We build machine tools that stand on their own coolant tanks, and we want one vertical immersion coolant pump, with its motor above the tank, for the whole range.
It is a middle-priced product: cost matters, but a pump that stops a machine costs us more.

1. Volume: about 3,000 a year.
2. Delivery: up to 150 l/min for flushing, and at least 15 m of head with the outlet shut, on 60 Hz. Less head is accepted on 50 Hz.
3. Liquid: water-based coolant and thin oils up to 80 mm²/s and 70 °C, carrying fines and the odd small chip.
4. It starts without priming, may run dry, and often runs against closed nozzles.
5. Tank top: opening 152 mm, with four M8 threads evenly spaced on a 185.7 mm circle.
6. Tank depth: 310 mm from top to floor. The pump must still deliver with 90 mm of liquid left. The highest level is 40 mm below the top.
7. Height above the tank top: 280 mm at most.
8. Outlet: 1 in NPT female, horizontal, above the tank top.
9. Supply: three phases, 230 or 460 V at 60 Hz and 230 or 400 V at 50 Hz, changed over by a fitter. No more than 4 A at 230 V, 60 Hz. Entry for 1/2 in conduit (22 mm hole) and a protective earth. The machine provides the switch and the overload relay.
10. Coolant splashed from any side must not reach windings or connections.
11. No finger may reach a moving part above the tank top.
12. Mass: 22 kg at most, so that one person can fit it.
13. Life: 12,000 running hours without service. A blocked pump must be cleaned with hand tools, without opening the motor.

## Design

**Head through a 152 mm hole**

The head sets the speed. At shut-off a small radial impeller gives roughly u²/2g, so 15 m needs a rim speed of 17.2 m/s. A four-pole motor at 1,700 rpm would need an impeller 193 mm across, which won't pass the tank opening. Two poles at about 3,400 rpm it is. A 90 mm impeller would give only 13 m. I take 104 mm: u = π × 0.104 × 3,400/60 = 18.5 m/s, so about 17.5 m.

For power I assume 150 l/min at 10 m, which is 245 W in the liquid. At an efficiency near a third that asks for about 1 hp, 746 W, or 2.1 N m at the shaft. With about 1,000 W drawn and a power factor near 0.78, the current is 1,000/(1.73 × 230 × 0.78) = 3.2 A.

**Nothing that rubs in the liquid**

Dry running and grit decide the layout. A bottom bearing would steady the shaft and a face seal would close its opening at the impeller, but both need clean liquid to live. So one shaft carries fan, rotor and impeller, and hangs from two ball bearings above the tank. A bought flange motor with a coupling would save tooling, but its 40 mm shaft end and as much again for the coupling would add about 80 mm to my 246 mm above the tank, and the limit is 280.

The price is a long overhang. I estimate 95 N of side load on the impeller with the outlet shut. On a 19 mm shaft, 299 mm from the bearing's middle, that bends 95 × 299³/(3 × 210,000 × 6,400) = 0.63 mm. With the tilt between the bearings it comes to about 0.7 mm in the throat, where the impeller's neck ring runs 1.0 mm clear. A 16 mm shaft would bend twice as far and touch. The stress at the circlip groove under the lower bearing is 27,600 N mm/673 mm³ = 41 MPa. A notch factor of about 3 for the sharp groove makes that some 125 MPa, half of the roughly 250 MPa that C45 bears in rotating bending.

With no seal in the liquid, the impeller has to keep it down. Eight back vanes spin it between radius 23 and 51.5 mm: ½ρω²(r₂² − r₁²) gives 1.35 bar at full rotation, in practice perhaps 1.2. With the outlet shut the rim sees about 1.7 bar, so some liquid passes the 0.5 mm gap at the face ring, an estimated 27 l/min. I accept that. It falls back into the tank through the open column and carries heat out of the bowl. A shelf across the legs knocks the spray down, a rubber slinger throws off what creeps up, and a greased lip seal keeps mist from the lower bearing. The seal sits 24.5 mm above the tank top and never stands in liquid.

**The wet end**

The impeller is semi-open: six swept vanes 10 mm high, with channels nearly 11 mm wide at their narrowest. A closed wheel would leak less, but chips would lodge where no tool reaches. Vanes and back vanes each run 0.5 mm from the casting, and shims at the shaft's shoulder share out the play. It is die cast in A380, open along the pull, then turned and balanced. A loose cross pin in the hub slot drives it, and an M6 screw holds it.

The volute is a separate iron casting on three M5 screws from below. Taking it off bares the impeller, which meets the cleaning need. At 1.7 bar over its 144 mm register each screw carries about 0.9 kN. The screws sit at uneven angles, so the discharge channel can only land under the riser.

The body is one iron casting: lid disc, two legs, hollow riser, flange, outlet and motor seat. A plate-and-pipe structure would need no pattern, but it adds riser joints and leaves throat and bearing seat to be lined up. At 3,000 a year sand casting suits both iron pieces. The body lies on its side in the mould, parted through both legs, with one core for the riser and one for the shaft's way. That asks for 1° of draft from the parting, core prints at both ends and 2 mm of stock on machined faces. The riser is 28 × 23 mm inside; 150 l/min runs through its 530 mm² at 4.7 m/s.

The flange hangs the pump 276 mm deep, 34 mm off the tank floor. Its 150 mm pilot drops into the opening, and four 8.7 mm holes take the M8 bolts. The neck above the flange has to be open at both sides while the slinger is held there for the shaft. Two equal guards, cut and bent from 1.5 mm zinc-plated steel, close it afterwards, each on two M6 screws.

**A motor built on the pump's own bearing seat**

The lower bearing, a 6204, sits in the body. Downward thrust passes from the shaft's collar through it to a shoulder in the iron, and two screwed tabs hold it against lift. The upper one, a 6203, floats in the end shield against a wave washer, so the shaft can grow with heat.

The stator is 115 mm across and 75 long with a 0.3 mm air gap. Stamped, interlocked sheets suit both cores. The rotor's aluminium cage is pressure cast into its core, which is ground only afterwards. Six leads go to six studs, and three links set delta for 230 V or star for the higher voltage.

The frame is die cast in A380 with fins along the pull. Four long M5 bolts between the fins clamp it between body and end shield. The stator is shrunk in, but the frame grows about 0.09 mm more than the steel over 80 °C, which is nearly all of the 0.1 mm grip, so a cup-point screw also holds it. A moulded nylon fan under a drawn steel cover blows air down the fins.

Terminal box and lid are drawn from 1 mm steel and meet on a slant: shallow at the top, where a spanner must reach the studs, and deep at the bottom for the conduit. Bearings, seal, fasteners, terminal board and wave washer are bought.

**Putting it together**

The wound stator is shrunk into the frame. Core with cage, then the bearings, go on the shaft. The seal is pressed into the body, the rotor is lowered through seal and slinger, and the tabs are screwed down. The two guards slide in from the sides and are screwed to the flange. Frame, wave washer, end shield and long bolts follow. Then, at the lower end, come pin, shim, impeller, screw and volute. Box, board, links, fan, cover and lid finish it.

**Check against the brief**

1. Volume: met; every process chosen suits 3,000 a year. Cost: not costed; tools and pieces must be priced before release.
2. Delivery: 17.5 m calculated, to be tested. The A380 cage conducts less well than pure aluminium, so full-load speed is my least certain figure; 15 m holds down to about 3,150 rpm. 150 l/min: to be tested.
3. Liquid: oil at 80 mm²/s, 70 °C and chips are to be tested, as are wear by fines and what water-based coolant does to the bare A380 impeller.
4. Priming and dry running: met by layout, as the impeller's top is 70 mm off the floor, under the lowest 90 mm of liquid, and no bearing or seal is immersed. Long running with the outlet shut: to be tested.
5. Tank top: met, with 1 mm a side round the pilot.
6. Tank depth: met, 276 mm in 310. The lid disc is covered from 71 mm of liquid upward; whether the pump draws air through the throat at 90 mm is to be tested. At 10 m the volute holds about 1 bar, less than the back vanes' 1.2, so they will draw there; if air comes in, they must be shortened.
7. Height: met, 246 mm.
8. Outlet: met, centred 31 mm above the tank top.
9. Supply: connections met, with a 22 mm conduit entry and an M4 earth screw; 3.2 A calculated, current and heating to be tested on both frequencies, and at 460 V, where star puts 266 V on each phase instead of 230.
10. Splash: to be tested, above all at the upper bearing and at the 4.2 mm condensate drain under the winding.
11. Fingers: met on paper. The fan is safe behind 7 mm holes and a gap of about 8 mm between the cover's rim and the frame. Without its guards the neck between flange and motor seat would let a finger touch shaft and slinger. Where they stand it is 14.6 mm high in the middle and 17.7 mm at the ends; their 12.5 mm uprights leave 2.1 to 5.2 mm above them, and 4 to 5 mm beside the neck's walls. A test finger is 12 mm thick; it is still to be tried on the first pumps. Every pump leaves with both guards fitted.
12. Mass: met, about 19 kg.
13. Life: with 283 N radial and about 400 N axial, a 6204 rated at 12.7 kN gives some 17,000 h at the worst load throughout. That is met on paper; seal and grease are to be tested. Cleaning: met; with the pump lifted out, three screws free the volute.

design.py (build123d, millimetres) builds the pieces and their assembly, and ends with product, the parts list, where each made piece names the folder of its shop programs. Its other words: bodies: what moves as one, the first standing still; joins: how the copies of a body hold; joints: a tree, each at 0 in the pose drawn; after: joints that move first; flexible: thin and springy; order: each copy with the way it comes from, and how far; show: about six seconds of the product at work; stands: false if it is held, hung or bolted down; mounted: what a wall, door or bench holds; along: threaded on before the wire is fixed; in_place: wound, tied or threaded where it sits; yearly: how many are made in a year; spec: the ratings, loads, sizes and flows of such a product; harnesses: wires and cables with their ends, holds and runs, cut to length. Part 1 of 2:

FILE: design.py
"""Vertical immersion coolant pump: 1 hp, 230/460 V, three phases, 3400 rpm, 1 NPT outlet."""
import functools
import math

from build123d import *


# Heights count from the underside of the volute; the cast and turned pieces are built at their own height.
SAND_STOCK, SAND_DRAFT, POCKET_DRAFT = 2, 1, 2
BEVEL, BEVEL_RUN = 0.5, 4.5  # a cast bevel runs through the stock of flange and outlet, so that facing leaves a broken edge
DIE_STOCK, DIE_DRAFT, PIN_DRAFT = 0.5, 1.5, 3
FIT, SPIGOT_PLAY, LEAD_IN = 0.04, 0.02, 0.5  # play of a sliding seat, and of the motor's spigots, which the tie bolts draw home; chamfer that starts a fit
M4_CLEAR, M5_CLEAR, M6_CLEAR, CLINCH_HOLE = 4.5, 5.5, 6.6, 7.1

# Volute
WET_R, BOWL_R, BOWL_RIM = 74.5, 66.5, 5
JOINT_Z, ROOF_Z, REGISTER_R = 30, 28, 72
FLOOR_Z, WEAR_Z, WEAR_R, INLET_R = 5.5, 7, 50, 21
SPIRAL = [(54, 165), (56, 90), (58, 20), (59, -40), (59.5, -90), (64, -135), (67.5, -180)]  # radius, angle
LUG_ANGLES = (-90, 30, 140)  # uneven, so that the volute bolts on only with its channel under the riser
LUG_CIRCLE_R, LUG_W, LUG_Z, LUG_SEAT_Z, LUG_SEAT_D = 67.5, 16, 7, 8.5, 10.5

# Body
DISC_Z, THROAT_R = 37, 20  # the neck ring runs 1 clear: the shaft bends 0.7 with the outlet shut
SHELF_Z, RIB_Z, SHELF_T, SHELF_Y, SHAFT_WAY_R = 69.5, 167.5, 6, 38, 12
LEG_Y, LEG_X, LEG_T, LEG_SWELL = 30, 50, 5.5, 3.5
RISER_X, RISER_W, RISER_L, RISER_WALL, ELBOW_R = -57, 23, 28, 5.5, 13
FLANGE_Z, FLANGE_TOP, FLANGE_X, FLANGE_Y, FLANGE_CORNER = 276, 285, 92, 96, 80
PILOT_R, SPIGOT_H = 75, 4  # centre the flange in the tank and the frame on its seat
PILOT_LAND, PILOT_LEAD, PILOT_ANGLE = 2, 0.9, 30  # the pilot's lead-in ends just outside the riser
MOUNT_CIRCLE, MOUNT_D = 185.7, 8.7  # four 5/16 in or M8 bolts to the tank top
OUTLET_X, OUTLET_Z, OUTLET_W, OUTLET_TOP, COLLAR_X, COLLAR_TOP, COLLAR_FLAT = -94, 307, 54, 329.5, -81, 333, 24
NPT_D, NPT_PITCH, NPT_DEPTH, NPT_DRILL, NPT_DRILL_DEPTH = 33.4, 2.209, 27, 30, 31  # 1-11.5 NPT, 21 of full thread; drawn plain, without its taper of 1 in 16
NECK_X, NECK_T, NECK_Y, GUSSET_X = 43, 6, 26, 52
SEAT_R, SEAT_Z, SEAT_UNDER, SEAT_ROUND = 61.5, 331, 298, 8
WELL_R, WELL_Z, BOSS_R, DRAIN_AT, DRAIN_D = 53.5, 310, 39, (0, 45), 4.2  # condensate gathers in the well and drains into the neck
EAR_X, EAR_W, EAR_Y, EAR_T = 43, 20, 54, 10
TIE_R, TIE_ANGLES, TIE_L = 66, (45, 135, 225, 315), 170
GUARD_SCREWS, GUARD_L = [(x, y) for x in (-47, 47) for y in (-50, 50)], 12
GUARD_Y, GUARD_FOOT, GUARD_W, GUARD_H, GUARD_T = 31, 26, 110, 12.5, 1.5  # leaves 2 to 5 under the motor seat and 5 beside the neck's walls, too little for a finger

# Shaft and what it carries
LOWER, UPPER = (20, 47, 14), (17, 40, 12)  # bearings 6204 and 6203: bore, outside, width
LOWER_Z, UPPER_Z, BEARING_GRIP, WAVE_H = 310, 462, 0.01, 1.9
SEAL_D, SEAL_W, SEAL_Z, ABUTMENT_D = 35, 7, 300.5, 41  # shaft seal 20 x 35 x 7, its sprung lip toward the coolant, packed with grease between its two lips
LAND_D = 19.8  # the seal's track is 0.2 under the bearing seat, so that the bearing passes without scoring it
LOWER_CLIP, FAN_CLIP = (19, 1.3, 1.2), (14.3, 1.1, 1)  # DIN 471 for 20 and 15: groove diameter, groove width, ring thickness
TAB_R, TAB_L, TAB_W, TAB_T, TAB_GRIP, TAB_REACH, TAB_TAP, TAB_ANGLES = 34, 20.5, 14, 3, 0.2, 20.5, 10, (90, 270)
SHAFT_D, END_D, COLLAR_D, ROTOR_SEAT_D, FAN_SEAT_D = 19, 12, 25, 22, 15
END_Z, SHOULDER_Z, LAND_Z, SHAFT_TOP, END_TAP, END_WASHER_T = 10, 21.5, 295, 502, 14, 3
CENTRE_D = 9.6  # centre hole DIN 332-D M6
NOSE_D, NOSE_L = 17.7, 1.5  # leads the shaft into the seal and the slinger
PIN_Z, PIN_D, PIN_L, PIN_HOLE = 25, 4, 32, 4.1  # the drive pin slides in by hand, and the neck ring shuts it in
SHIM_T = 0.5  # shims of 0 to 0.75 share the play between the vanes and the back vanes
SLINGER_Z, SLINGER_D, SLINGER_T, SLINGER_BORE = 290, 36, 3, 17.8

# Impeller
IMPELLER_R, VANE_Z, SHROUD_Z, SHROUD_T = 52, 7.5, 17.5, 4
VANES, VANE_T, VANE_LINE = 6, 4, [(21, 0), (35, 46), (49, 85)]  # radius, angle: swept back for clockwise running, seen from above
NOSE_R, NOSE_Z, HUB_R, HUB_Z, SOCKET_D, SLOT_W, SLOT_Z = 10, 9, 13.5, 29, 19.5, 4.3, 22
NECK_RING_R, NECK_RING_T, NECK_RING_Z = 19, 2.5, 36
BACK_VANES, BACK_VANE_T, BACK_VANE_R = 8, 3, 51.5  # they hold 1.2 bar of the volute's pressure off the throat
BACK_Z, FACE_RING_R = 27.5, 23  # back vanes and face ring run 0.5 under the lid; the ring throttles what is left

# Stator and rotor
STATOR_R, BORE_R, AIR_GAP, CORE_Z, CORE_L = 57.5, 30, 0.3, 362, 75
STATOR_GRIP, ROTOR_GRIP, ROTOR_STOCK = 0.1, 0.05, 0.15  # the stock is ground off after the cage is cast, true to the journals
STATOR_SCREW_L, STATOR_SCREW_Z, STATOR_WEB = 12, 401.5, 9  # a cup point bites the core at any angle, and holds it when the frame is hot
SLOTS, SLOT_X, SLOT_R, TIP_X, MOUTH_W = 24, 41, 3.6, 31, 2.2
FILM_T, WEDGE_X, WEDGE_LAP, CUFF = 0.25, 33.05, 3, 4  # the wedge is a U that laps inside the liner; both stand out of the core by the cuff
HEAD_IN, HEAD_OUT, HEAD_H = 32.5, 51.5, 22
BARS, BAR_R, BAR_L, BAR_W, SKEW = 18, 24.5, 8.5, 4.2, 15
RING_IN, RING_OUT, RING_H = 14, 29.2, 6
PIPS, PIP_D, PIP_H = 9, 4, 5  # balancing washers are riveted on these

# Frame
FRAME_TOP, FRAME_R, FRAME_DRAFT = 470, 62.7, 0.5
FINS, FIN_R, FIN_TIP, FIN_ROOT, FIN_END = 28, 70, 5.4, 7, 338
PAD_X, PAD_W, PAD_Z, PAD_WALL = 71, 67, 392, 3
WAIST_R, LEAD_Z, LEAD_D, PAD_TAP = 55.5, 458, 16, 10
PAD_BOSS_D = 8  # the screws in the box bear on these, beside the gasket
PLATE_W, PLATE_H, PLATE_T, PLATE_Z, PLATE_PIN = 58, 39, 0.5, 447.5, 2
PLATE_ANGLE, PLATE_SPREAD, PLATE_LAND = 180 / FINS - 90, 20.7, 7  # two fins widen to lands for the plate's pins

# End shield and fan
SHIELD_T, HOUSING_R, HOUSING_TOP, POST_TOP, POST_IN, SHIELD_BORE = 4, 24.5, 480, 491, 60, 18
FAN_Z, FAN_R, FAN_WALL, FAN_HUB_R, FAN_HUB_H, FAN_H, FAN_FLAT, BLADES = 484, 57, 2.2, 10, 14, 27, 6, 9
FAN_GRIP, FAN_ROOT = 0.1, FAN_WALL / 2  # press fit; radius between blades, disc and hub

# Fan cover
COVER_R, COVER_T, COVER_Z, COVER_H, COVER_ROUND, CROWN_R, CROWN_H = 72, 1.2, 470.5, 48.5, 14, 54, 3  # the sheet is stiff enough to tumble
COVER_SCREW_Z, COVER_ANGLES = 484, [a - 7 for a in TIE_ANGLES]
VENT_D, VENT_PITCH, VENT_FIELD = 7, 10, (15, 48)

# Terminal box, built on its back with y upward
BOX_W, BOX_H, BOX_D, BOX_T, BOX_CORNER, BOX_ROUND, BOX_BEND = 74, 74, 43.5, 1, 10, 6, 1.5
BOX_Z, SPLIT_D, SPLIT_ANGLE, RIM_W, SKIRT_H, SKIRT_Z = 440, 21, 21.5, 5, 4.5, 2.5
EAR_REACH, LID_SCREW_Y = 51.5, -47.5
TONGUE_W, TONGUE_L, TONGUE_Z, TONGUE_SLOT = 16, 4.5, 3.2, 2.2  # bent upright: the lid slides down on it, clear of the fan cover, and wedges onto its gasket
PAD_GASKET_T, PAD_GASKET_H, PAD_GASKET_HOLE, PAD_GAP = 2, 62, 17, 1.6  # squeezed by a fifth
LID_GASKET_T, LID_GAP = 3, 2  # squeezed by a third: the lid is screwed down on its standoff
GROMMET_D, GROMMET_BORE, ENTRY_D, ENTRY_DEPTH = 12, 8, 22, 20  # entry for 1/2 in conduit
BOARD_Y, BOARD_W, BOARD_L, BOARD_H, BOARD_FOOT, STUD_PITCH, STUD_H = -4, 25, 40, 11, 2.5, 14, 11
LINK_W, LINK_T, LINK_CORNER, LINK_HOLE, LOCK_T = 8.5, 0.8, 4, 4.3, 0.9
BOX_SCREWS, EARTH_AT = [(x, y) for y in (19, -22) for x in (-22, 22)], (-9, -22)

STOOD = (Align.CENTER, Align.CENTER, Align.MIN)
HUNG = (Align.CENTER, Align.CENTER, Align.MAX)
FLIP = Rot(180, 0, 0)
BOSS_Z = LOWER_Z + LOWER[2] - TAB_GRIP
CORE_TOP = CORE_Z + CORE_L
FAN_CLIP_Z = FAN_Z + FAN_HUB_H + 0.15
POCKET_Z = UPPER_Z + UPPER[2] + WAVE_H
BOX_X = PAD_X + PAD_GAP
BOARD_SCREWS = [(s * STUD_PITCH / 2, BOARD_Y) for s in (-1, 1)]
STUDS = [(k * STUD_PITCH, BOARD_Y + row * STUD_PITCH / 2) for row in (-1, 1) for k in (-1, 0, 1)]
PAD_HOLES = [*BOX_SCREWS, *BOARD_SCREWS, EARTH_AT]
PAD = Plane((PAD_X, 0, BOX_Z), x_dir=(0, 1, 0), z_dir=(1, 0, 0))
BOX = PAD.offset(BOX_X - PAD_X)
SPLIT = Plane(Pos(0, 0, SPLIT_D) * Rot(-SPLIT_ANGLE, 0, 0))  # the joint face of the box
LID_SCREW = SPLIT.location * Pos(0, LID_SCREW_Y, 0)
ENTRY = Pos(0, -BOX_H / 2, ENTRY_DEPTH) * Rot(90, 0, 0)
POST_R = COVER_R - COVER_T - 0.1
SPIGOT_R = STATOR_R - SPIGOT_PLAY / 2


def tan(angle):
    return math.tan(math.radians(angle))


def polar(radius, angle):
    return radius * math.cos(math.radians(angle)), radius * math.sin(math.radians(angle))


def radial(radius, angle, z):
    """A place on the side of the motor, its z pointing outward and its y upward."""
    return Rot(0, 0, angle) * Plane((radius, 0, z), x_dir=(0, 1, 0), z_dir=(1, 0, 0)).location


def turned(*outline):
    """A solid of revolution about z from corners (r, z) or (r, z, fillet)."""
    with BuildPart() as solid:
        with BuildSketch(Plane.XZ) as section:
            Polygon(*[p[:2] for p in outline], align=None)
            for r, z, round_ in [p for p in outline if len(p) == 3]:
                fillet(section.vertices().sort_by_distance((r, z))[0], round_)
        revolve(axis=Axis.Z)
    return solid.part


def slab(low, high, width=220, depth=220, edge=0):
    """A level plate of the body, which thins to both sides of the parting y = 0."""
    thin = depth / 2 * tan(SAND_DRAFT)
    with BuildPart() as plate:
        with BuildSketch(Plane.YZ) as section:
            Polygon((0, low), (depth / 2, low + thin), (depth / 2, high - thin), (0, high), (-depth / 2, high - thin), (-depth / 2, low + thin), align=None)
            if edge:
                fillet([v for v in section.vertices() if abs(v.X) > 1], edge)
        extrude(amount=width / 2, both=True)
    return plate.part


# ---- Pump end

MOUNTS = [polar(MOUNT_CIRCLE / 2, a) for a in TIE_ANGLES]
MOUNT_TOP = FLANGE_TOP - MOUNTS[0][1] * tan(SAND_DRAFT)  # the flange's drafted top at these holes
GUARD_TOP = FLANGE_TOP + GUARD_T - (GUARD_SCREWS[-1][1] - 5) * tan(SAND_DRAFT)  # the guard lies on the draft, so its screw heads bear on their inner edge first


def roots(part, z, up, left=-FLANGE_X):
    """The edges at which legs, neck and outlet meet the level face at z."""
    faces = [f for f in part.faces().filter_by(GeomType.PLANE) if abs(f.center().Z - z) < 2 and f.normal_at().Z * up > 0.99]
    return [e for f in faces for e in f.edges() if -LEG_Y - 1 < e.center().Y < -0.1 and left < e.center().X < LEG_X + 10]


def body_half(shelves):
    """One side of the body as cast, with stock and without cores."""
    with BuildPart() as disc:
        Cylinder(WET_R, 2 * JOINT_Z, align=STOOD)
        add(slab(ROOF_Z - SAND_STOCK - WET_R * tan(SAND_DRAFT), DISC_Z), mode=Mode.INTERSECT)
    with BuildPart() as flange:
        with BuildSketch(Plane.XY.offset(FLANGE_Z + BEVEL - BEVEL_RUN)) as plan:
            with BuildLine():
                corner = FLANGE_CORNER * math.sqrt(2)
                for a, bow in zip((0, 90, 180, 270), (FLANGE_X, FLANGE_Y) * 2):
                    ThreePointArc(polar(corner, a - 45), polar(bow, a), polar(corner, a + 45))
            make_face()
            fillet(plan.vertices(), 10)
        extrude(amount=20)
        chamfer(flange.edges().group_by(Axis.Z)[0], BEVEL_RUN)
        add(slab(FLANGE_Z - SAND_STOCK - FLANGE_Y * tan(SAND_DRAFT), FLANGE_TOP), mode=Mode.INTERSECT)
        split(bisect_by=Plane.XZ)
        fillet([e for e in flange.faces().sort_by(Axis.Z)[-1].edges() if abs(e.center().Y) > 1], 1.5)
    with BuildPart() as outlet:
        with BuildSketch(Plane.YZ.offset(NECK_T / 2 - NECK_X)) as tunnel:
            with Locations((0, FLANGE_Z + 2)):
                Rectangle(OUTLET_W, OUTLET_TOP - FLANGE_Z - 2, align=(Align.CENTER, Align.MIN))
            fillet(tunnel.vertices().group_by(Axis.Y)[-1], OUTLET_W / 2 - 1)
        extrude(amount=COLLAR_X + NECK_X - NECK_T / 2)
        with BuildSketch(Plane.YZ.offset(COLLAR_X)) as collar:
            half = [(OUTLET_W / 2, FLANGE_Z + 2), (OUTLET_W / 2, COLLAR_TOP - 9), (COLLAR_FLAT / 2, COLLAR_TOP), (0, COLLAR_TOP + 0.3)]
            Polygon(*half, *[(-y, z) for y, z in half[-2::-1]], align=None)
            fillet([v for v in collar.vertices() if v.Y > OUTLET_Z and abs(v.X) > 1], 5)
        extrude(amount=OUTLET_X + BEVEL - BEVEL_RUN - COLLAR_X)
        split(bisect_by=Plane.XZ)
        chamfer([e for e in outlet.edges().group_by(Axis.X)[0] if abs(e.center().Y) > 1], BEVEL_RUN)
        add(Rot(0, 90, 0) * slab(OUTLET_X - SAND_STOCK - 0.5, NECK_T / 2 - NECK_X, 3 * FLANGE_Z), mode=Mode.INTERSECT)
    with BuildPart() as seat:
        top = SEAT_Z + SPIGOT_H + SAND_STOCK + SEAT_R * tan(SAND_DRAFT)
        add(turned((0, SEAT_UNDER - 2), (SEAL_D / 2 + 5, SEAT_UNDER), (SEAT_R, SEAT_UNDER + 5, SEAT_ROUND), (SEAT_R, top), (0, top)))
        with BuildSketch(Plane.XZ) as ears:
            with Locations((-EAR_X, SEAT_Z), (EAR_X, SEAT_Z)):
                RectangleRounded(EAR_W + 2, EAR_T + 1, 3, align=(Align.CENTER, Align.MAX))
        extrude(amount=EAR_Y, both=True, taper=SAND_DRAFT)
        fillet([e for e in seat.edges() if abs(abs(e.center().Y) - EAR_Y) < 0.01 and e.center().Z < SEAT_Z and abs(e.center().X) > EAR_X - EAR_W], 1.8)
        add(slab(FLANGE_TOP, top), mode=Mode.INTERSECT)
    with BuildPart() as body:
        with BuildSketch(Plane.XY.offset(JOINT_Z)) as legs:
            for x, swell in ((LEG_X, LEG_SWELL), (-LEG_X, 1)):
                t = LEG_T / 2
                Polygon((x - t, -LEG_Y), (x + t, -LEG_Y), (x + t + swell, 0), (x + t, LEG_Y), (x - t, LEG_Y), (x - t - swell, 0), align=None)
            with Locations((RISER_X, 0)):
                SlotOverall(RISER_L + 2 * RISER_WALL, RISER_W + 2 * RISER_WALL, rotation=90)
            fillet([v for v in legs.vertices() if abs(v.Y) > LEG_Y - 1], 2)
            fillet([v for v in legs.vertices() if 5 < abs(v.Y) < LEG_Y - 5], 4)
        extrude(amount=FLANGE_Z - JOINT_Z)
        with BuildSketch(Plane.XY.offset(FLANGE_Z)) as neck:
            t = NECK_T / 2
            Polygon((NECK_X - t, -NECK_Y), (NECK_X + t, -NECK_Y), (NECK_X + t + 1, -t - 1), (GUSSET_X, -t), (GUSSET_X + 0.2, 0), (GUSSET_X, t),
                    (NECK_X + t + 1, t + 1), (NECK_X + t, NECK_Y), (NECK_X - t, NECK_Y), (NECK_X - t - 1, 0), align=None)
            fillet([v for v in neck.vertices() if abs(v.Y) > 1], 2)
        extrude(amount=WELL_Z - FLANGE_Z - 2)
        add([disc.part, flange.part, outlet.part, seat.part])
        add([slab(z - SHELF_T, z, 2 * LEG_X - 2, 2 * SHELF_Y, 2) for z in shelves])
        split(bisect_by=Plane.XZ)
        fillet(roots(body.part, FLANGE_TOP, 1) + roots(body.part, FLANGE_Z - 3, -1) + roots(body.part, DISC_Z, 1, 0), 3)
        fillet([e for z in shelves for e in roots(body.part, z, 1) + roots(body.part, z - SHELF_T, -1) if e.center().Y > 2 - LEG_Y], 2)
    return body.part


@functools.cache
def body_outside():
    with BuildPart() as body:
        add(body_half([SHELF_Z]))  # the splash shelf runs right across
        mirror(body_half([SHELF_Z, RIB_Z]), about=Plane.XZ)  # the cross rib lies behind the shaft only
    return body.part


@functools.cache
def body_cores():
    """The riser with its elbow, and the shaft's way with the well under the winding; both run on into their prints."""
    with BuildPart() as riser:
        with BuildLine(Plane.XZ) as path:
            FilletPolyline((RISER_X, 0), (RISER_X, OUTLET_Z), (OUTLET_X - 25, OUTLET_Z), radius=ELBOW_R)
        with BuildSketch():
            with Locations((RISER_X, 0)):
                SlotOverall(RISER_L, RISER_W, rotation=90)
        sweep(path=path.wire())
    with BuildPart() as well:
        boss, pocket, rim = BOSS_Z + SAND_STOCK, LOWER[1] / 2 - SAND_STOCK - 1, WELL_R - SAND_STOCK
        add(turned((BOSS_R, WELL_Z, 3), (rim, WELL_Z, 3), (rim, boss + 3), (BOSS_R, boss + 3)))
        with Locations((0, 0, WELL_Z)):
            Box(WELL_R, OUTLET_W, 60, align=(Align.MAX, Align.CENTER, Align.CENTER), mode=Mode.SUBTRACT)  # the elbow's wall
        add(turned((0, 0), (SHAFT_WAY_R, 1), (SHAFT_WAY_R, LOWER_Z + SAND_STOCK), (pocket, LOWER_Z + SAND_STOCK), (pocket, boss), (rim, boss), (rim, SEAT_Z + 25), (0, SEAT_Z + 32)))
    return riser.part, well.part


def pilot_outline():
    """Corners (r, z) of the pilot, from below the riser's root up to the flange."""
    nose, land = PILOT_R - PILOT_LEAD, FLANGE_Z - PILOT_LAND
    return [(nose, FLANGE_Z - 7), (nose, land - PILOT_LEAD / tan(PILOT_ANGLE)), (PILOT_R, land), (PILOT_R, FLANGE_Z)]


def make_body():
    far, seat, register, top = 2 * FLANGE_Y, LOWER[1] / 2, REGISTER_R - FIT, SEAT_Z + SPIGOT_H
    with BuildPart() as body:
        add(body_outside())
        add(body_cores(), mode=Mode.SUBTRACT)
        add(turned((0, 0), (far, 0), (far, JOINT_Z + 0.2), (register, JOINT_Z + 0.2), (register, ROOF_Z + LEAD_IN), (register - LEAD_IN, ROOF_Z), (THROAT_R, ROOF_Z),
                   (THROAT_R, DISC_Z + 1), (0, DISC_Z + 1)), mode=Mode.SUBTRACT)
        add(turned(*pilot_outline(), (far, FLANGE_Z), (far, FLANGE_Z - 10)), mode=Mode.SUBTRACT)  # sits on the tank
        add(turned((0, SEAL_Z), (SEAL_D / 2, SEAL_Z), (SEAL_D / 2, LOWER_Z - 2), (ABUTMENT_D / 2, LOWER_Z - 2), (ABUTMENT_D / 2, LOWER_Z), (seat, LOWER_Z), (seat, BOSS_Z), (WELL_R, BOSS_Z),
                   (WELL_R, top), (SPIGOT_R - LEAD_IN, top), (SPIGOT_R, top - LEAD_IN), (SPIGOT_R, SEAT_Z), (SEAT_R + 1, SEAT_Z), (SEAT_R + 1, SEAT_Z + 20), (0, SEAT_Z + 20)), mode=Mode.SUBTRACT)
        with Locations(Plane.YZ.offset(OUTLET_X)):
            with Locations((0, OUTLET_Z)):
                Box(2 * OUTLET_W, 80, 10, align=HUNG, mode=Mode.SUBTRACT)
                Cylinder(NPT_DRILL / 2, NPT_DRILL_DEPTH, align=STOOD, mode=Mode.SUBTRACT)
                Cylinder(NPT_D / 2, NPT_DEPTH, align=STOOD, mode=Mode.SUBTRACT)  # outlet, 1 NPT
                Cone(NPT_D / 2 + LEAD_IN, NPT_D / 2 - LEAD_IN, 2 * LEAD_IN, align=STOOD, mode=Mode.SUBTRACT)
        with Locations(*MOUNTS):
            r = MOUNT_D / 2
            add(turned((0, FLANGE_Z), (r + BEVEL, FLANGE_Z), (r, FLANGE_Z + BEVEL), (r, MOUNT_TOP - BEVEL), (r + BEVEL + 1, MOUNT_TOP + 1), (0, MOUNT_TOP + 1)), mode=Mode.SUBTRACT)  # countersunk at both ends
        with Locations(Plane.XY.offset(FLANGE_TOP)):
            with Locations(*GUARD_SCREWS):
                Hole(3, 15)  # M6, for a shaft guard
        with Locations(*[(*polar(TIE_R, a), SEAT_Z) for a in TIE_ANGLES]):
            Hole(2.5, EAR_T + 2)
        with Locations(*[(*polar(TAB_R, a), BOSS_Z) for a in TAB_ANGLES]):
            Hole(2, TAB_TAP)
            Hole(1.65, TAB_TAP + 2.4)
        with Locations((*DRAIN_AT, WELL_Z)):
            Hole(DRAIN_D / 2, WELL_Z - SEAT_UNDER)
        with Locations(*[(*polar(LUG_CIRCLE_R, a), ROOF_Z) for a in LUG_ANGLES]):
            Cylinder(2.5, 12, align=STOOD, mode=Mode.SUBTRACT)
    return body.part


@functools.cache
def volute_outside():
    top, lean = JOINT_Z + SAND_STOCK, tan(POCKET_DRAFT)
    with BuildPart() as bowl:
        add(turned((0, 0), (WET_R - JOINT_Z * lean, 0), (WET_R + SAND_STOCK * lean, top), (0, top)))
        with BuildSketch() as relief:  # between the lugs the wall steps in, but for the discharge channel
            Circle(WET_R + 10)
            Circle(BOWL_R - 1, mode=Mode.SUBTRACT)
            Polygon((0, 0), *[polar(2 * WET_R, a) for a in (LUG_ANGLES[-1], 210, LUG_ANGLES[0])], align=None, mode=Mode.SUBTRACT)
            with Locations(*[Rot(0, 0, a) for a in LUG_ANGLES]):
                Rectangle(2 * WET_R, LUG_W, align=(Align.MIN, Align.CENTER), mode=Mode.SUBTRACT)
            fillet(relief.vertices(), 4)
        relief = extrude(amount=JOINT_Z - BOWL_RIM, taper=POCKET_DRAFT, mode=Mode.PRIVATE)
        add(relief.fillet(2.5, relief.edges().group_by(Axis.Z)[-1]), mode=Mode.SUBTRACT)
        with BuildSketch():
            with Locations(*[Rot(0, 0, a) * Pos(BOWL_R - 2.5, 0) for a in LUG_ANGLES]):
                RectangleRounded(20, LUG_W + 2, 3, align=(Align.MIN, Align.CENTER))
        extrude(amount=LUG_Z, taper=POCKET_DRAFT, mode=Mode.SUBTRACT)
        fillet(bowl.faces().sort_by(Axis.Z)[0].edges(), 2.5)
    return bowl.part


@functools.cache
def volute_core():
    """Spiral and inlet, with their prints."""
    with BuildPart() as core:
        with BuildSketch(Plane.XY.offset(FLOOR_Z)) as spiral:
            with BuildLine():
                points = [polar(*p) for p in SPIRAL]
                for k in range(0, len(points) - 1, 2):
                    ThreePointArc(*points[k:k + 3])
                Polyline(points[-1], (points[-1][0] + 2, points[0][1]), points[0])
            make_face()
            fillet(spiral.vertices().sort_by_distance((-WET_R, RISER_L))[0], 10)  # under the riser
            fillet(spiral.vertices().sort_by_distance(points[0])[0], 2)  # the tongue
        extrude(amount=JOINT_Z + SAND_STOCK - FLOOR_Z, taper=-POCKET_DRAFT)
        fillet(core.faces().sort_by(Axis.Z)[0].edges(), 2)
        extrude(core.faces().sort_by(Axis.Z)[-1], amount=10, taper=PIN_DRAFT)
        add(turned((0, 1), (WEAR_R + 1, 1), (WEAR_R + 1, FLOOR_Z), (WEAR_R - 1, WEAR_Z + SAND_STOCK), (0, WEAR_Z + SAND_STOCK)), mode=Mode.SUBTRACT)
        add(turned((0, -12), (INLET_R - SAND_STOCK - 1.5, -12), (INLET_R - SAND_STOCK, JOINT_Z), (0, JOINT_Z)))
    return core.part


def make_volute():
    with BuildPart() as volute:
        add(volute_outside())
        add(volute_core(), mode=Mode.SUBTRACT)
        add(turned((0, 0), (INLET_R, 0), (INLET_R, WEAR_Z), (WEAR_R + 1, WEAR_Z), (WEAR_R + 1, ROOF_Z), (REGISTER_R, ROOF_Z), (REGISTER_R, JOINT_Z), (2 * WET_R, JOINT_Z), (2 * WET_R, 2 * JOINT_Z), (0, 2 * JOINT_Z)), mode=Mode.SUBTRACT)
        with Locations(*[(*polar(LUG_CIRCLE_R, a), LUG_SEAT_Z) for a in LUG_ANGLES]):
            Hole(M5_CLEAR / 2)
            Cylinder(LUG_SEAT_D / 2, LUG_SEAT_Z, align=HUNG, mode=Mode.SUBTRACT)
    return volute.part


@functools.cache
def impeller_casting():
    s, back, pin = DIE_STOCK, SHROUD_Z + SHROUD_T, tan(PIN_DRAFT)
    with BuildPart() as wheel:
        add(turned((END_D / 2 - s, NOSE_Z - s), (NOSE_R, NOSE_Z - s), (NOSE_R + 1, SHROUD_Z, 4), (IMPELLER_R + s + 0.2, SHROUD_Z), (IMPELLER_R + s, back),
                   (FACE_RING_R + 0.4, back), (FACE_RING_R, BACK_Z + s), (NECK_RING_R + s + 0.3, BACK_Z + s), (NECK_RING_R + s, NECK_RING_Z + s),
                   (NECK_RING_R - NECK_RING_T + 15 * pin, NECK_RING_Z + s), (NECK_RING_R - NECK_RING_T, back, 0.8),
                   (HUB_R + 0.4, back, 0.8), (HUB_R, HUB_Z), (SOCKET_D / 2 - s, HUB_Z), (SOCKET_D / 2 - s - 8 * pin, SHOULDER_Z), (END_D / 2 - s - 13 * pin, SHOULDER_Z)))
        with BuildSketch(Plane.XY.offset(SHROUD_Z)):
            with BuildLine(mode=Mode.PRIVATE) as camber:
                ThreePointArc(*[polar(*p) for p in VANE_LINE])
            with PolarLocations(0, VANES):
                SlotArc(camber.wire(), VANE_T)
        extrude(amount=VANE_Z - s - SHROUD_Z, taper=PIN_DRAFT)
        shroud = wheel.faces().filter_by_position(Axis.Z, SHROUD_Z - 0.01, SHROUD_Z + 0.01).sort_by(SortBy.AREA)[-1]
        fillet([e for wire in shroud.inner_wires() if len(wire.edges()) > 1 for e in wire.edges()], 1)
        with BuildSketch(Plane.XY.offset(back)):
            with PolarLocations((FACE_RING_R - 2 + BACK_VANE_R) / 2, BACK_VANES):
                SlotOverall(BACK_VANE_R - FACE_RING_R + 2, BACK_VANE_T)
        extrude(amount=BACK_Z + s - back, taper=PIN_DRAFT)
        fillet(wheel.faces().filter_by_position(Axis.Z, back - 0.01, back + 0.01).sort_by(SortBy.AREA)[-1].inner_wires()[0].edges(), 0.8)
        with BuildSketch(Plane.YZ):
            Polygon((-SLOT_W / 2, SLOT_Z), (SLOT_W / 2, SLOT_Z), (SLOT_W / 2 + 0.4, HUB_Z + 1), (-SLOT_W / 2 - 0.4, HUB_Z + 1), align=None)  # takes the drive pin
        extrude(amount=HUB_R + 1, both=True, mode=Mode.SUBTRACT)
    return wheel.part


def make_impeller():
    floor = SHOULDER_Z - SHIM_T
    with BuildPart() as impeller:
        add(impeller_casting())
        add(turned((END_D / 2, NOSE_Z), (NOSE_R + 3, NOSE_Z), (NOSE_R + 3, VANE_Z), (IMPELLER_R, VANE_Z), (IMPELLER_R, BACK_Z), (NECK_RING_R, BACK_Z), (NECK_RING_R, NECK_RING_Z),
                   (SOCKET_D / 2, NECK_RING_Z), (SOCKET_D / 2, floor), (END_D / 2, floor)), mode=Mode.INTERSECT)
    return impeller.part


def shaft_steps():
    """Diameter and upper end of each step, from the impeller upward."""
    return [(END_D - FIT, SHOULDER_Z), (SHAFT_D, LAND_Z), (LAND_D, LOWER_Z - LOWER_CLIP[1]), (LOWER[0] + BEARING_GRIP, LOWER_Z + LOWER[2]), (COLLAR_D, CORE_Z),
            (ROTOR_SEAT_D + ROTOR_GRIP, UPPER_Z), (UPPER[0] + BEARING_GRIP, FAN_Z), (FAN_SEAT_D, SHAFT_TOP)]


def make_shaft():
    with BuildPart() as shaft:
        low = END_Z
        for d, high in shaft_steps():
            with Locations((0, 0, low)):
                Cylinder(d / 2, high - low, align=STOOD)
            low = high
        rims = shaft.edges().filter_by(GeomType.CIRCLE)
        chamfer([max((e for e in rims if abs(e.arc_center.Z - z) < 0.01), key=lambda e: e.radius) for z in (END_Z, UPPER_Z, FAN_Z, SHAFT_TOP)], LEAD_IN)
        add(turned((SHAFT_D / 2, LAND_Z), (COLLAR_D, LAND_Z), (COLLAR_D, LAND_Z + 2), (LAND_D / 2, LAND_Z + 2)), mode=Mode.SUBTRACT)  # lead-in for the seal's lip
        add(turned((NOSE_D / 2, SHOULDER_Z), (COLLAR_D, SHOULDER_Z), (COLLAR_D, SHOULDER_Z + NOSE_L), (SHAFT_D / 2, SHOULDER_Z + NOSE_L)), mode=Mode.SUBTRACT)
        for (d, wide, _), z in ((LOWER_CLIP, LOWER_Z - LOWER_CLIP[1]), (FAN_CLIP, FAN_CLIP_Z)):
            add(turned((d / 2, z), (COLLAR_D, z), (COLLAR_D, z + wide), (d / 2, z + wide)), mode=Mode.SUBTRACT)
        with Locations((FAN_FLAT, 0, FAN_Z)):
            Box(10, 20, 30, align=(Align.MIN, Align.CENTER, Align.MIN), mode=Mode.SUBTRACT)  # drives the fan
        with Locations(Pos(0, 0, PIN_Z) * Rot(0, 90, 0)):
            Hole(PIN_HOLE / 2)
        add(turned((0, END_Z), (CENTRE_D / 2, END_Z), (3, END_Z + (CENTRE_D / 2 - 3) / tan(30)), (3, END_Z + END_TAP), (2.5, END_Z + END_TAP), (2.5, END_Z + END_TAP + 3), (0, END_Z + END_TAP + 3)), mode=Mode.SUBTRACT)
    return shaft.part


def make_slinger():
    return make_ring(SLINGER_BORE, SLINGER_D, SLINGER_T)


def make_bearing_tab():
    with BuildPart() as tab:
        with BuildSketch():
            with Locations((TAB_REACH - TAB_R, 0)):
                RectangleRounded(TAB_L, TAB_W, 2, align=(Align.MIN, Align.CENTER))
            Circle(M4_CLEAR / 2, mode=Mode.SUBTRACT)
        extrude(amount=TAB_T)
    return tab.part


def make_shaft_guard():
    """An angle of sheet: the foot lies on the flange, the upright closes one side of the neck."""
    t = GUARD_T
    with BuildPart() as guard:
        with BuildSketch(Plane.YZ) as section:
            Polygon((GUARD_Y, 0), (GUARD_Y + GUARD_FOOT, 0), (GUARD_Y + GUARD_FOOT, t), (GUARD_Y + t, t), (GUARD_Y + t, GUARD_H), (GUARD_Y, GUARD_H), align=None)
            for y, z, round_ in ((GUARD_Y, 0, 2 * t), (GUARD_Y + t, t, t)):
                fillet(section.vertices().sort_by_distance((y, z))[0], round_)
        extrude(amount=GUARD_W / 2, both=True)
        with Locations(*[p for p in GUARD_SCREWS if p[1] > 0]):
            Hole(M6_CLEAR / 2)
    return guard.part


# ---- Motor

def slot_face(inset, start):
    """A stator slot along +x: round at the bottom, its flanks parallel to the teeth."""
    half, r = 180 / SLOTS, SLOT_R - inset
    x, y = polar(r, 90 + half)
    narrow = y - (SLOT_X + x - start) * tan(half)
    with BuildSketch() as slot:
        with BuildLine():
            Polyline((SLOT_X + x, y), (start, narrow), (start, -narrow), (SLOT_X + x, -y))
            ThreePointArc((SLOT_X + x, -y), (SLOT_X + r, 0), (SLOT_X + x, y))
        make_face()
    return slot.sketch


def wedge_radius(inset):
    return SLOT_R - inset - polar(SLOT_X - WEDGE_X, 180 / SLOTS)[1]


def closed_slot(inset):
    """A slot whose mouth is rounded off by the wedge's crown."""
    r = wedge_radius(inset)
    with BuildSketch() as slot:
        add(slot_face(inset, WEDGE_X - polar(r, 180 / SLOTS)[1]))
        with Locations((WEDGE_X, 0)):
            Circle(r)
    return slot.sketch


def copper_face():
    with BuildSketch() as room:
        add([closed_slot(2 * FILM_T), slot_face(FILM_T, WEDGE_X + WEDGE_LAP)])
    return room.sketch


def make_stator_core(stock=0):
    with BuildPart() as core:
        with BuildSketch():
            Circle(STATOR_R + STATOR_GRIP / 2 + stock)
            Circle(BORE_R - stock, mode=Mode.SUBTRACT)
            with PolarLocations(0, SLOTS):
                add(slot_face(0, TIP_X), mode=Mode.SUBTRACT)
            with PolarLocations(BORE_R, SLOTS):
                Rectangle(4, MOUTH_W, mode=Mode.SUBTRACT)
        extrude(amount=CORE_L)
    return core.part


def make_slot_liner():
    with BuildPart() as liner:
        with BuildSketch():
            add(slot_face(0, TIP_X))
            add(slot_face(FILM_T, BORE_R), mode=Mode.SUBTRACT)
        extrude(amount=CORE_L + 2 * CUFF)
    return liner.part


def make_slot_wedge():
    with BuildPart() as wedge:
        with BuildSketch():
            add(closed_slot(FILM_T))
            add(copper_face(), mode=Mode.SUBTRACT)
        extrude(amount=CORE_L + 2 * CUFF)
    return wedge.part


def make_winding():
    with BuildPart() as winding:
        with BuildSketch(Plane.XY.offset(-CUFF)):
            with PolarLocations(0, SLOTS):
                add(copper_face())
        extrude(amount=CORE_L + 2 * CUFF)
        for near, far in ((-CUFF, -CUFF - HEAD_H), (CORE_L + CUFF, CORE_L + CUFF + HEAD_H)):
            add(turned((HEAD_IN, near), (HEAD_OUT, near, 4), (HEAD_OUT, far, 5), (HEAD_IN, far, 5)))  # laced end turns; the phase paper between them is not drawn
    return winding.part


@functools.cache
def rotor_bars():
    with BuildSketch() as slot:
        with Locations((BAR_R, 0)):
            SlotOverall(BAR_L, BAR_W)
    bar = Solid.extrude_linear_with_rotation(slot.face(), (0, 0, 0), (0, 0, CORE_L), SKEW)
    return [Rot(0, 0, k * 360 / BARS) * bar for k in range(BARS)]


def make_rotor_core(stock=0):
    with BuildPart() as core:
        Cylinder(BORE_R - AIR_GAP + stock, CORE_L, align=STOOD)
        Hole(ROTOR_SEAT_D / 2 - stock)
        add(rotor_bars(), mode=Mode.SUBTRACT)
    return core.part


def end_rings():
    lean = RING_H * tan(PIN_DRAFT)
    with BuildPart() as ring:
        add(turned((RING_IN, 0), (RING_OUT, 0), (RING_OUT - lean, RING_H, 1), (RING_IN + lean, RING_H, 1)))
        with BuildSketch(Plane.XY.offset(RING_H)):
            with PolarLocations((RING_IN + RING_OUT) / 2, PIPS):
                Circle(PIP_D / 2)
        extrude(amount=PIP_H, taper=PIN_DRAFT)
    return [FLIP * ring.part, Pos(0, 0, CORE_L) * ring.part]


def make_rotor_cage():
    with BuildPart() as cage:
        add(rotor_bars() + end_rings())
    return cage.part


def pad_pockets():
    """What the slide forms in the pad: pockets round the screw bosses, the lead hole and the screw holes."""
    top, low, wide = FRAME_TOP - BOX_Z, PAD_Z - BOX_Z, PAD_W - 2 * PAD_WALL - 3
    with BuildPart() as pockets:
        with BuildSketch(PAD) as plan:
            with Locations((0, top - PAD_WALL)):
                RectangleRounded(wide, PAD_GASKET_H - 2 * PAD_WALL, 2, align=(Align.CENTER, Align.MAX))
            with Locations(*[(side * (wide + STATOR_WEB) / 4, low + PAD_WALL) for side in (-1, 1)]):
                RectangleRounded((wide - STATOR_WEB) / 2, top - low - PAD_GASKET_H - PAD_WALL, 2, align=(Align.CENTER, Align.MIN))
            with Locations(*PAD_HOLES):
                Circle(PAD_BOSS_D / 2, mode=Mode.SUBTRACT)
        extrude(amount=-18, taper=2)
        add(turned((0, SEAT_Z), (FRAME_R - 0.8, SEAT_Z), (FRAME_R + 0.4, FRAME_TOP), (0, FRAME_TOP)), mode=Mode.SUBTRACT)
        with BuildSketch(PAD):
            with Locations((0, LEAD_Z - BOX_Z)):
                Circle(LEAD_D / 2)
        extrude(amount=-18, taper=PIN_DRAFT)
        with Locations(BOX):
            with Locations(*PAD_HOLES):
                Cone(1.15, 1.45, PAD_TAP - 4, align=HUNG)  # leads for the tap drill
        with Locations(STATOR_SCREW_AT):
            Cone(1.4, 1.9, 10, align=HUNG)
    return pockets.part


def pad_bosses():
    with BuildPart() as bosses:
        with BuildSketch(PAD):
            with Locations(*PAD_HOLES):
                Circle(PAD_BOSS_D / 2)
        extrude(amount=BOX_X - PAD_X, taper=PIN_DRAFT)
    return bosses.part


@functools.cache
def frame_outside():
    top, low = FRAME_TOP + DIE_STOCK, SEAT_Z - DIE_STOCK
    with BuildPart() as frame:
        with BuildSketch(Plane.XY.offset(top)) as section:
            Circle(FRAME_R)
            with PolarLocations(0, FINS):
                Polygon((FRAME_R - 1, -FIN_ROOT / 2), (FIN_R, -FIN_TIP / 2), (FIN_R, FIN_TIP / 2), (FRAME_R - 1, FIN_ROOT / 2), align=None)
            fillet([v for v in section.vertices() if math.hypot(v.X, v.Y) < FIN_R - 1], 0.8)
            fillet([v for v in section.vertices() if math.hypot(v.X, v.Y) > FIN_R - 1], 2)
        extrude(amount=low - top, taper=FRAME_DRAFT)
        with BuildSketch(Plane.XY.offset(top)) as lands:
            with PolarLocations(FRAME_R - 1, 2, PLATE_ANGLE - PLATE_SPREAD, 4 * PLATE_SPREAD):
                Rectangle(10, PLATE_LAND, align=(Align.MIN, Align.CENTER))
            Circle(FIN_R + 0.02, mode=Mode.INTERSECT)
            fillet([v for v in lands.vertices() if math.hypot(v.X, v.Y) > FIN_R], 1)
        extrude(amount=PLATE_Z - PLATE_H / 2 - top, taper=FRAME_DRAFT)
        add(turned((SEAT_R - 0.3, low), (2 * FIN_R, low), (2 * FIN_R, FIN_END + 6), (FIN_R, FIN_END + 6), (FIN_R - 3, FIN_END + 1), (SEAT_R - 0.2, FIN_END)), mode=Mode.SUBTRACT)
        with BuildSketch(Plane.YZ.offset(PAD_X)):
            narrow = PAD_W / 2 - (top - PAD_Z) * tan(FRAME_DRAFT)
            Polygon((-narrow, PAD_Z), (narrow, PAD_Z), (PAD_W / 2, top), (-PAD_W / 2, top), align=None)
        extrude(amount=-25)
        add(pad_bosses())
    return frame.part


def frame_cores():
    """The two die cores, which meet at the stator's shoulder."""
    mouth = STATOR_R - DIE_STOCK
    return (turned((0, SEAT_Z - DIE_STOCK), (mouth + 0.2, SEAT_Z - DIE_STOCK), (WAIST_R, CORE_TOP), (0, CORE_TOP)),
            turned((0, CORE_TOP), (WAIST_R, CORE_TOP), (WAIST_R + 1.2, FRAME_TOP + DIE_STOCK), (0, FRAME_TOP + DIE_STOCK)))


def make_frame():
    with BuildPart() as frame:
        add(frame_outside())
        add([*frame_cores(), pad_pockets()], mode=Mode.SUBTRACT)
        add(turned((STATOR_R, SEAT_Z + 2 * LEAD_IN), (STATOR_R + LEAD_IN, SEAT_Z), (2 * FIN_R, SEAT_Z), (2 * FIN_R, FRAME_TOP), (STATOR_R, FRAME_TOP), (STATOR_R, FRAME_TOP - SPIGOT_H - 0.5),
                   (BORE_R, FRAME_TOP - SPIGOT_H - 0.5), (BORE_R, CORE_TOP), (STATOR_R, CORE_TOP)), mode=Mode.INTERSECT)
        with Locations(BOX):
            with Locations(*PAD_HOLES):
                Hole(2, PAD_TAP)
                Hole(1.65, PAD_TAP + 2)
        with Locations(STATOR_SCREW_AT):
            Hole(2.5, PAD_X - WAIST_R)
        with Locations(*plate_pins()):
            Hole(PLATE_PIN / 2, 6.5)
    return frame.part


@functools.cache
def shield_casting():
    s, under, top, lean = DIE_STOCK, FRAME_TOP - DIE_STOCK, FRAME_TOP + SHIELD_T, tan(PIN_DRAFT)
    lip, mouth, seat = under - SPIGOT_H, UPPER_Z - 1 - s, UPPER[1] / 2 - s
    with BuildPart() as shield:
        add(turned((SHIELD_BORE / 2, POCKET_Z - s), (seat - 15 * lean, POCKET_Z - s), (seat, mouth), (HOUSING_R, mouth), (HOUSING_R + 0.6, FRAME_TOP, 2), (WELL_R - 0.3, FRAME_TOP, 1.5), (WELL_R, lip),
                   (STATOR_R + s, lip), (STATOR_R + s + 0.2, under), (FRAME_R, under), (FRAME_R - 0.2, top), (HOUSING_R - 1, top, 2), (HOUSING_R - 1.5, HOUSING_TOP, 3), (SHIELD_BORE / 2 + 0.3, HOUSING_TOP)))
        with BuildSketch(Plane.XY.offset(under)) as posts:  # each takes a tie bolt and a cover screw
            for tie, screw in zip(TIE_ANGLES, COVER_ANGLES):
                Polygon((0, 0), polar(2 * COVER_R, screw - 5), polar(2 * COVER_R, tie + 5), align=None)
            Circle(POST_R + s + 0.6, mode=Mode.INTERSECT)
            Circle(POST_IN - 0.6, mode=Mode.SUBTRACT)
            fillet(posts.vertices(), 2)
        extrude(amount=POST_TOP - under, taper=DIE_DRAFT)
        with BuildSketch(Plane.XY.offset(top)):
            with Locations(*[Rot(0, 0, a - 3.5) * Pos(POST_IN - 0.5, 0) for a in COVER_ANGLES]):
                RectangleRounded(10, 14, 2.5)
        extrude(amount=POST_TOP - top, taper=-DIE_DRAFT, mode=Mode.SUBTRACT)
        with Locations(*[(*polar(TIE_R, a), under) for a in TIE_ANGLES]):
            Cone(2.35, 1.7, POST_TOP - under, align=STOOD, mode=Mode.SUBTRACT)
    return shield.part


def make_end_shield():
    mouth, lip, seat = UPPER_Z - 1, FRAME_TOP - SPIGOT_H, UPPER[1] / 2 + BEARING_GRIP
    with BuildPart() as shield:
        add(shield_casting())
        add(turned((0, POCKET_Z), (seat, POCKET_Z), (seat, mouth + LEAD_IN), (seat + LEAD_IN, mouth), (BORE_R, mouth), (BORE_R, lip), (SPIGOT_R - LEAD_IN, lip), (SPIGOT_R, lip + LEAD_IN),
                   (SPIGOT_R, FRAME_TOP), (POST_R, FRAME_TOP), (POST_R, POST_TOP), (0, POST_TOP)), mode=Mode.INTERSECT)
        with Locations(*[(*polar(TIE_R, a), POST_TOP) for a in TIE_ANGLES]):
            Hole(M5_CLEAR / 2)
        with Locations(*[radial(POST_R, a, COVER_SCREW_Z) for a in COVER_ANGLES]):
            Hole(2.5, POST_R - POST_IN + 2)
    return shield.part


def make_fan():
    with BuildPart() as blades:
        with BuildSketch():
            with PolarLocations(FAN_HUB_R - 1.5, BLADES, 180 / BLADES):  # the thick wall at the flat lies between two blades
                Rectangle(FAN_R, FAN_WALL, align=(Align.MIN, Align.CENTER))
        extrude(amount=FAN_H, taper=0.8)
        add(turned((0, 0), (FAN_R - 1.5, 0), (FAN_R - 2, FAN_H, 6), (FAN_R / 2, FAN_H, 4), (FAN_HUB_R + 6, FAN_HUB_H - 4), (0, FAN_HUB_H - 4)), mode=Mode.INTERSECT)
    with BuildPart() as fan:
        add(turned((0, 0), (FAN_R, 0), (FAN_R - 0.1, FAN_WALL), (FAN_HUB_R + 0.3, FAN_WALL), (FAN_HUB_R, FAN_HUB_H), (0, FAN_HUB_H)))
        add(blades.part)
        on_disc = fan.faces().filter_by_position(Axis.Z, FAN_WALL - 0.01, FAN_WALL + 0.01)[0].inner_wires()[0].edges()
        on_hub = [e for e in fan.edges().filter_by_position(Axis.Z, FAN_WALL + 1, FAN_HUB_H - 1) if math.hypot(e.center().X, e.center().Y) < FAN_HUB_R + 1]
        fillet([*on_disc, *on_hub], FAN_ROOT)
        with BuildSketch():
            Circle((FAN_SEAT_D - FAN_GRIP) / 2)
            with Locations((FAN_FLAT, 0)):
                Rectangle(5, FAN_SEAT_D, align=(Align.MIN, Align.CENTER), mode=Mode.SUBTRACT)
        extrude(amount=FAN_HUB_H, mode=Mode.SUBTRACT)
    return fan.part


def cover_form(inset, low=0):
    """The room that the fan cover encloses, measured inset under its outer skin."""
    r, h, crown = COVER_R - inset, COVER_H - inset, CROWN_R - inset * tan(22.5)
    return turned((0, low), (r, low), (r, h, COVER_ROUND - inset), (crown + CROWN_H, h, 2 + inset), (crown, h + CROWN_H, 3 - inset), (0, h + CROWN_H))


def vents():
    grid = [((i + j % 2 / 2) * VENT_PITCH, j * VENT_PITCH * math.sqrt(3) / 2) for i in range(-6, 7) for j in range(-6, 7)]
    return [p for p in grid if VENT_FIELD[0] < math.hypot(*p) < VENT_FIELD[1]]


def make_fan_cover():
    with BuildPart() as cover:
        add(cover_form(0))
        add(cover_form(COVER_T), mode=Mode.SUBTRACT)
        with Locations(*vents()):
            Hole(VENT_D / 2)
        with Locations(*[radial(COVER_R, a, COVER_SCREW_Z - COVER_Z) for a in COVER_ANGLES]):
            Hole(M5_CLEAR / 2, 5)
    return cover.part


PLATE_R = FIN_R - (FRAME_TOP + DIE_STOCK - PLATE_Z) * tan(FRAME_DRAFT)

PLATE = radial(PLATE_R, PLATE_ANGLE, PLATE_Z) * Rot(FRAME_DRAFT, 0, 0)
STATOR_SCREW_AT = radial(PAD_X, 0, STATOR_SCREW_Z)  # in the web between the pad's lower pockets


def plate_pins(place=PLATE):
    return [place * Pos(0, 0, -PLATE_R) * Rot(0, side * PLATE_SPREAD, 0) * Pos(0, 0, PLATE_R + PLATE_T) for side in (-1, 1)]


def make_nameplate():
    with BuildPart() as plate:
        with BuildSketch(Plane.XZ):
            with Locations((0, -PLATE_R)):
                Circle(PLATE_R + PLATE_T)
                Circle(PLATE_R, mode=Mode.SUBTRACT)
        extrude(amount=PLATE_H, both=True)
        with BuildSketch():
            RectangleRounded(2 * polar(PLATE_R + PLATE_T / 2, math.degrees(PLATE_W / 2 / PLATE_R))[1], PLATE_H, 3)
        extrude(amount=20, both=True, mode=Mode.INTERSECT)
        with Locations(*plate_pins(Location())):
            Hole(PLATE_PIN / 2 + 0.15, 2)
    return plate.part


# ---- Terminal box

def beside_split(offset, keep):
    with BuildPart() as half:
        with Locations(SPLIT.offset(offset)):
            Box(3 * BOX_W, 3 * BOX_H, 100, align=keep)
    return half.part


def cup(inset, floor, depth):
    """The drawn cup of box or lid, inset under its outer skin, from its floor toward the mouth."""
    with BuildPart() as solid:
        with BuildSketch(Plane.XY.offset(floor)):
            RectangleRounded(BOX_W - 2 * inset, BOX_H - 2 * inset, BOX_CORNER - inset)
        extrude(amount=depth)
        fillet(solid.faces().sort_by_distance((0, 0, floor))[0].edges(), BOX_ROUND - inset)
    return solid.part


def rim_of(part, offset):
    """The edges at which a cup meets its slanted rim."""
    return min(part.faces().filter_by(SPLIT.offset(offset)), key=lambda f: -len(f.inner_wires())).inner_wires()[0].edges()


def box_form(inset):
    """All that lies on the inner side of the box's sheet, inset under its outer skin."""
    with BuildPart() as form:
        add(cup(inset, inset, BOX_D))
        add(beside_split(inset - BOX_T, STOOD))
        fillet(rim_of(form.part, inset - BOX_T), BOX_BEND + inset)
        with Locations((0, BOX_H / 2 + RIM_W, TONGUE_Z + inset)):
            Box(4 * BOX_W, 2 * BOX_H, 100, align=(Align.CENTER, Align.MIN, Align.MAX), mode=Mode.SUBTRACT)
        fillet(form.edges().filter_by(Axis.X).sort_by_distance((0, BOX_H / 2 + RIM_W, TONGUE_Z + inset))[0], 2 * BOX_T - inset)  # the tongue's knee
    return form.part


def rim_outline(grow=0):
    """Rim and ear, seen square to the back of the box."""
    x, y = BOX_W / 2 + RIM_W + grow, BOX_H / 2 + RIM_W + grow
    return [(x, y, BOX_CORNER + RIM_W + grow), (-x, y, BOX_CORNER + RIM_W + grow), (-x, -y, BOX_CORNER + RIM_W + grow), (-12, -y, 4), (-7, -EAR_REACH, 4), (7, -EAR_REACH, 4), (12, -y, 4), (x, -y, BOX_CORNER + RIM_W + grow)]


def outline_face(corners):
    with BuildSketch() as face:
        Polygon(*[p[:2] for p in corners], align=None)
        for x, y, round_ in corners:
            fillet(face.vertices().sort_by_distance((x, y))[0], round_)
    return face.sketch


def make_terminal_box():
    with BuildPart() as box:
        add(box_form(0))
        add(box_form(BOX_T), mode=Mode.SUBTRACT)
        with BuildSketch():
            add(outline_face(rim_outline()))
            x, y = TONGUE_W / 2, BOX_H / 2 + RIM_W
            add(outline_face([(x, y - 2, 1), (x - 2, y + TONGUE_L, 2), (2 - x, y + TONGUE_L, 2), (-x, y - 2, 1)]))  # hooks the lid
        extrude(amount=BOX_D, mode=Mode.INTERSECT)
        with Locations(*PAD_HOLES):
            Hole(M4_CLEAR / 2, 3)
        with Locations((0, LEAD_Z - BOX_Z)):
            Hole(GROMMET_D / 2, 3)
        with Locations(ENTRY):
            Hole(ENTRY_D / 2, 3)
        with Locations(LID_SCREW):
            Hole(CLINCH_HOLE / 2, 3)
    return box.part


def lid_form(inset):
    """All that lies on the inner side of the lid's sheet, inset under its outer skin."""
    skirt, level = RIM_W + 0.8 + BOX_T - inset, LID_GAP + BOX_T - inset
    with BuildPart() as form:
        with BuildSketch(Plane.XY.offset(-20)):
            with Locations((0, BOX_H / 2 + skirt)):
                RectangleRounded(BOX_W + 2 * skirt, BOX_H + 30 + 2 * skirt, BOX_CORNER + skirt, align=(Align.CENTER, Align.MAX))
        extrude(amount=2 * BOX_D)
        add(beside_split(level, STOOD), mode=Mode.SUBTRACT)
        fillet(form.faces().filter_by(SPLIT)[0].edges(), 2 * BOX_T - inset)
        add(cup(inset, BOX_D - inset, -BOX_D - 5))
        fillet(rim_of(form.part, level), BOX_BEND + inset)
    return form.part


def make_box_lid():
    with BuildPart() as trim:
        add(beside_split(LID_GAP + BOX_T - SKIRT_H, HUNG))
        with Locations((0, 0, SKIRT_Z)):
            Box(2 * BOX_W, 2 * BOX_H, 10, align=HUNG)
        with Locations((0, BOX_H / 2 + RIM_W, TONGUE_Z + TONGUE_SLOT / 2)):
            Box(TONGUE_W + 10, 8, TONGUE_SLOT + 4, mode=Mode.SUBTRACT)  # the skirt is deeper under the slot
    with BuildPart() as lid:
        add(lid_form(0))
        add(lid_form(BOX_T), mode=Mode.SUBTRACT)
        add(trim.part, mode=Mode.SUBTRACT)
        with BuildSketch():
            add(outline_face(lid_outline()))
        extrude(amount=BOX_D + 1, mode=Mode.INTERSECT)
        with BuildSketch(Plane.XZ.offset(-BOX_H / 2 - RIM_W)):
            with Locations((0, TONGUE_Z + TONGUE_SLOT / 2)):
                RectangleRounded(TONGUE_W + 3, TONGUE_SLOT, 0.5)
        extrude(amount=-5, mode=Mode.SUBTRACT)
        with Locations(LID_SCREW):
            Hole(M4_CLEAR / 2, 3)
    return lid.part


def lid_outline():
    x, y = BOX_W / 2 + RIM_W + 4, BOX_H / 2 + RIM_W
    return [(x, y + 4, 1), (-x, y + 4, 1), (-x, 14 - y, 1), (14 - x, -y, 10), *rim_outline()[3:7], (x - 14, -y, 10), (x, 14 - y, 1)]


def lid_gasket_outlines():
    """Outside, with a notch for the lid's standoff, and inside."""
    x, r = BOX_W / 2 + 0.5, BOX_CORNER + 1
    y, band = (BOX_H / 2 + 0.5) / math.cos(math.radians(SPLIT_ANGLE)), RIM_W - 0.5
    outer, inner = [[(a * (x + w), b * (y + w), r + w) for a, b in ((1, -1), (1, 1), (-1, 1), (-1, -1))] for w in (band, 0)]
    return [*outer, (-6, -y - band, 1), (-3, LID_SCREW_Y + 4.1, 1), (3, LID_SCREW_Y + 4.1, 1), (6, -y - band, 1)], inner


def make_lid_gasket():
    with BuildPart() as gasket:
        with BuildSketch():
            for corners, mode in zip(lid_gasket_outlines(), (Mode.ADD, Mode.SUBTRACT)):
                add(outline_face(corners), mode=mode)
        extrude(amount=LID_GASKET_T)
    return gasket.part
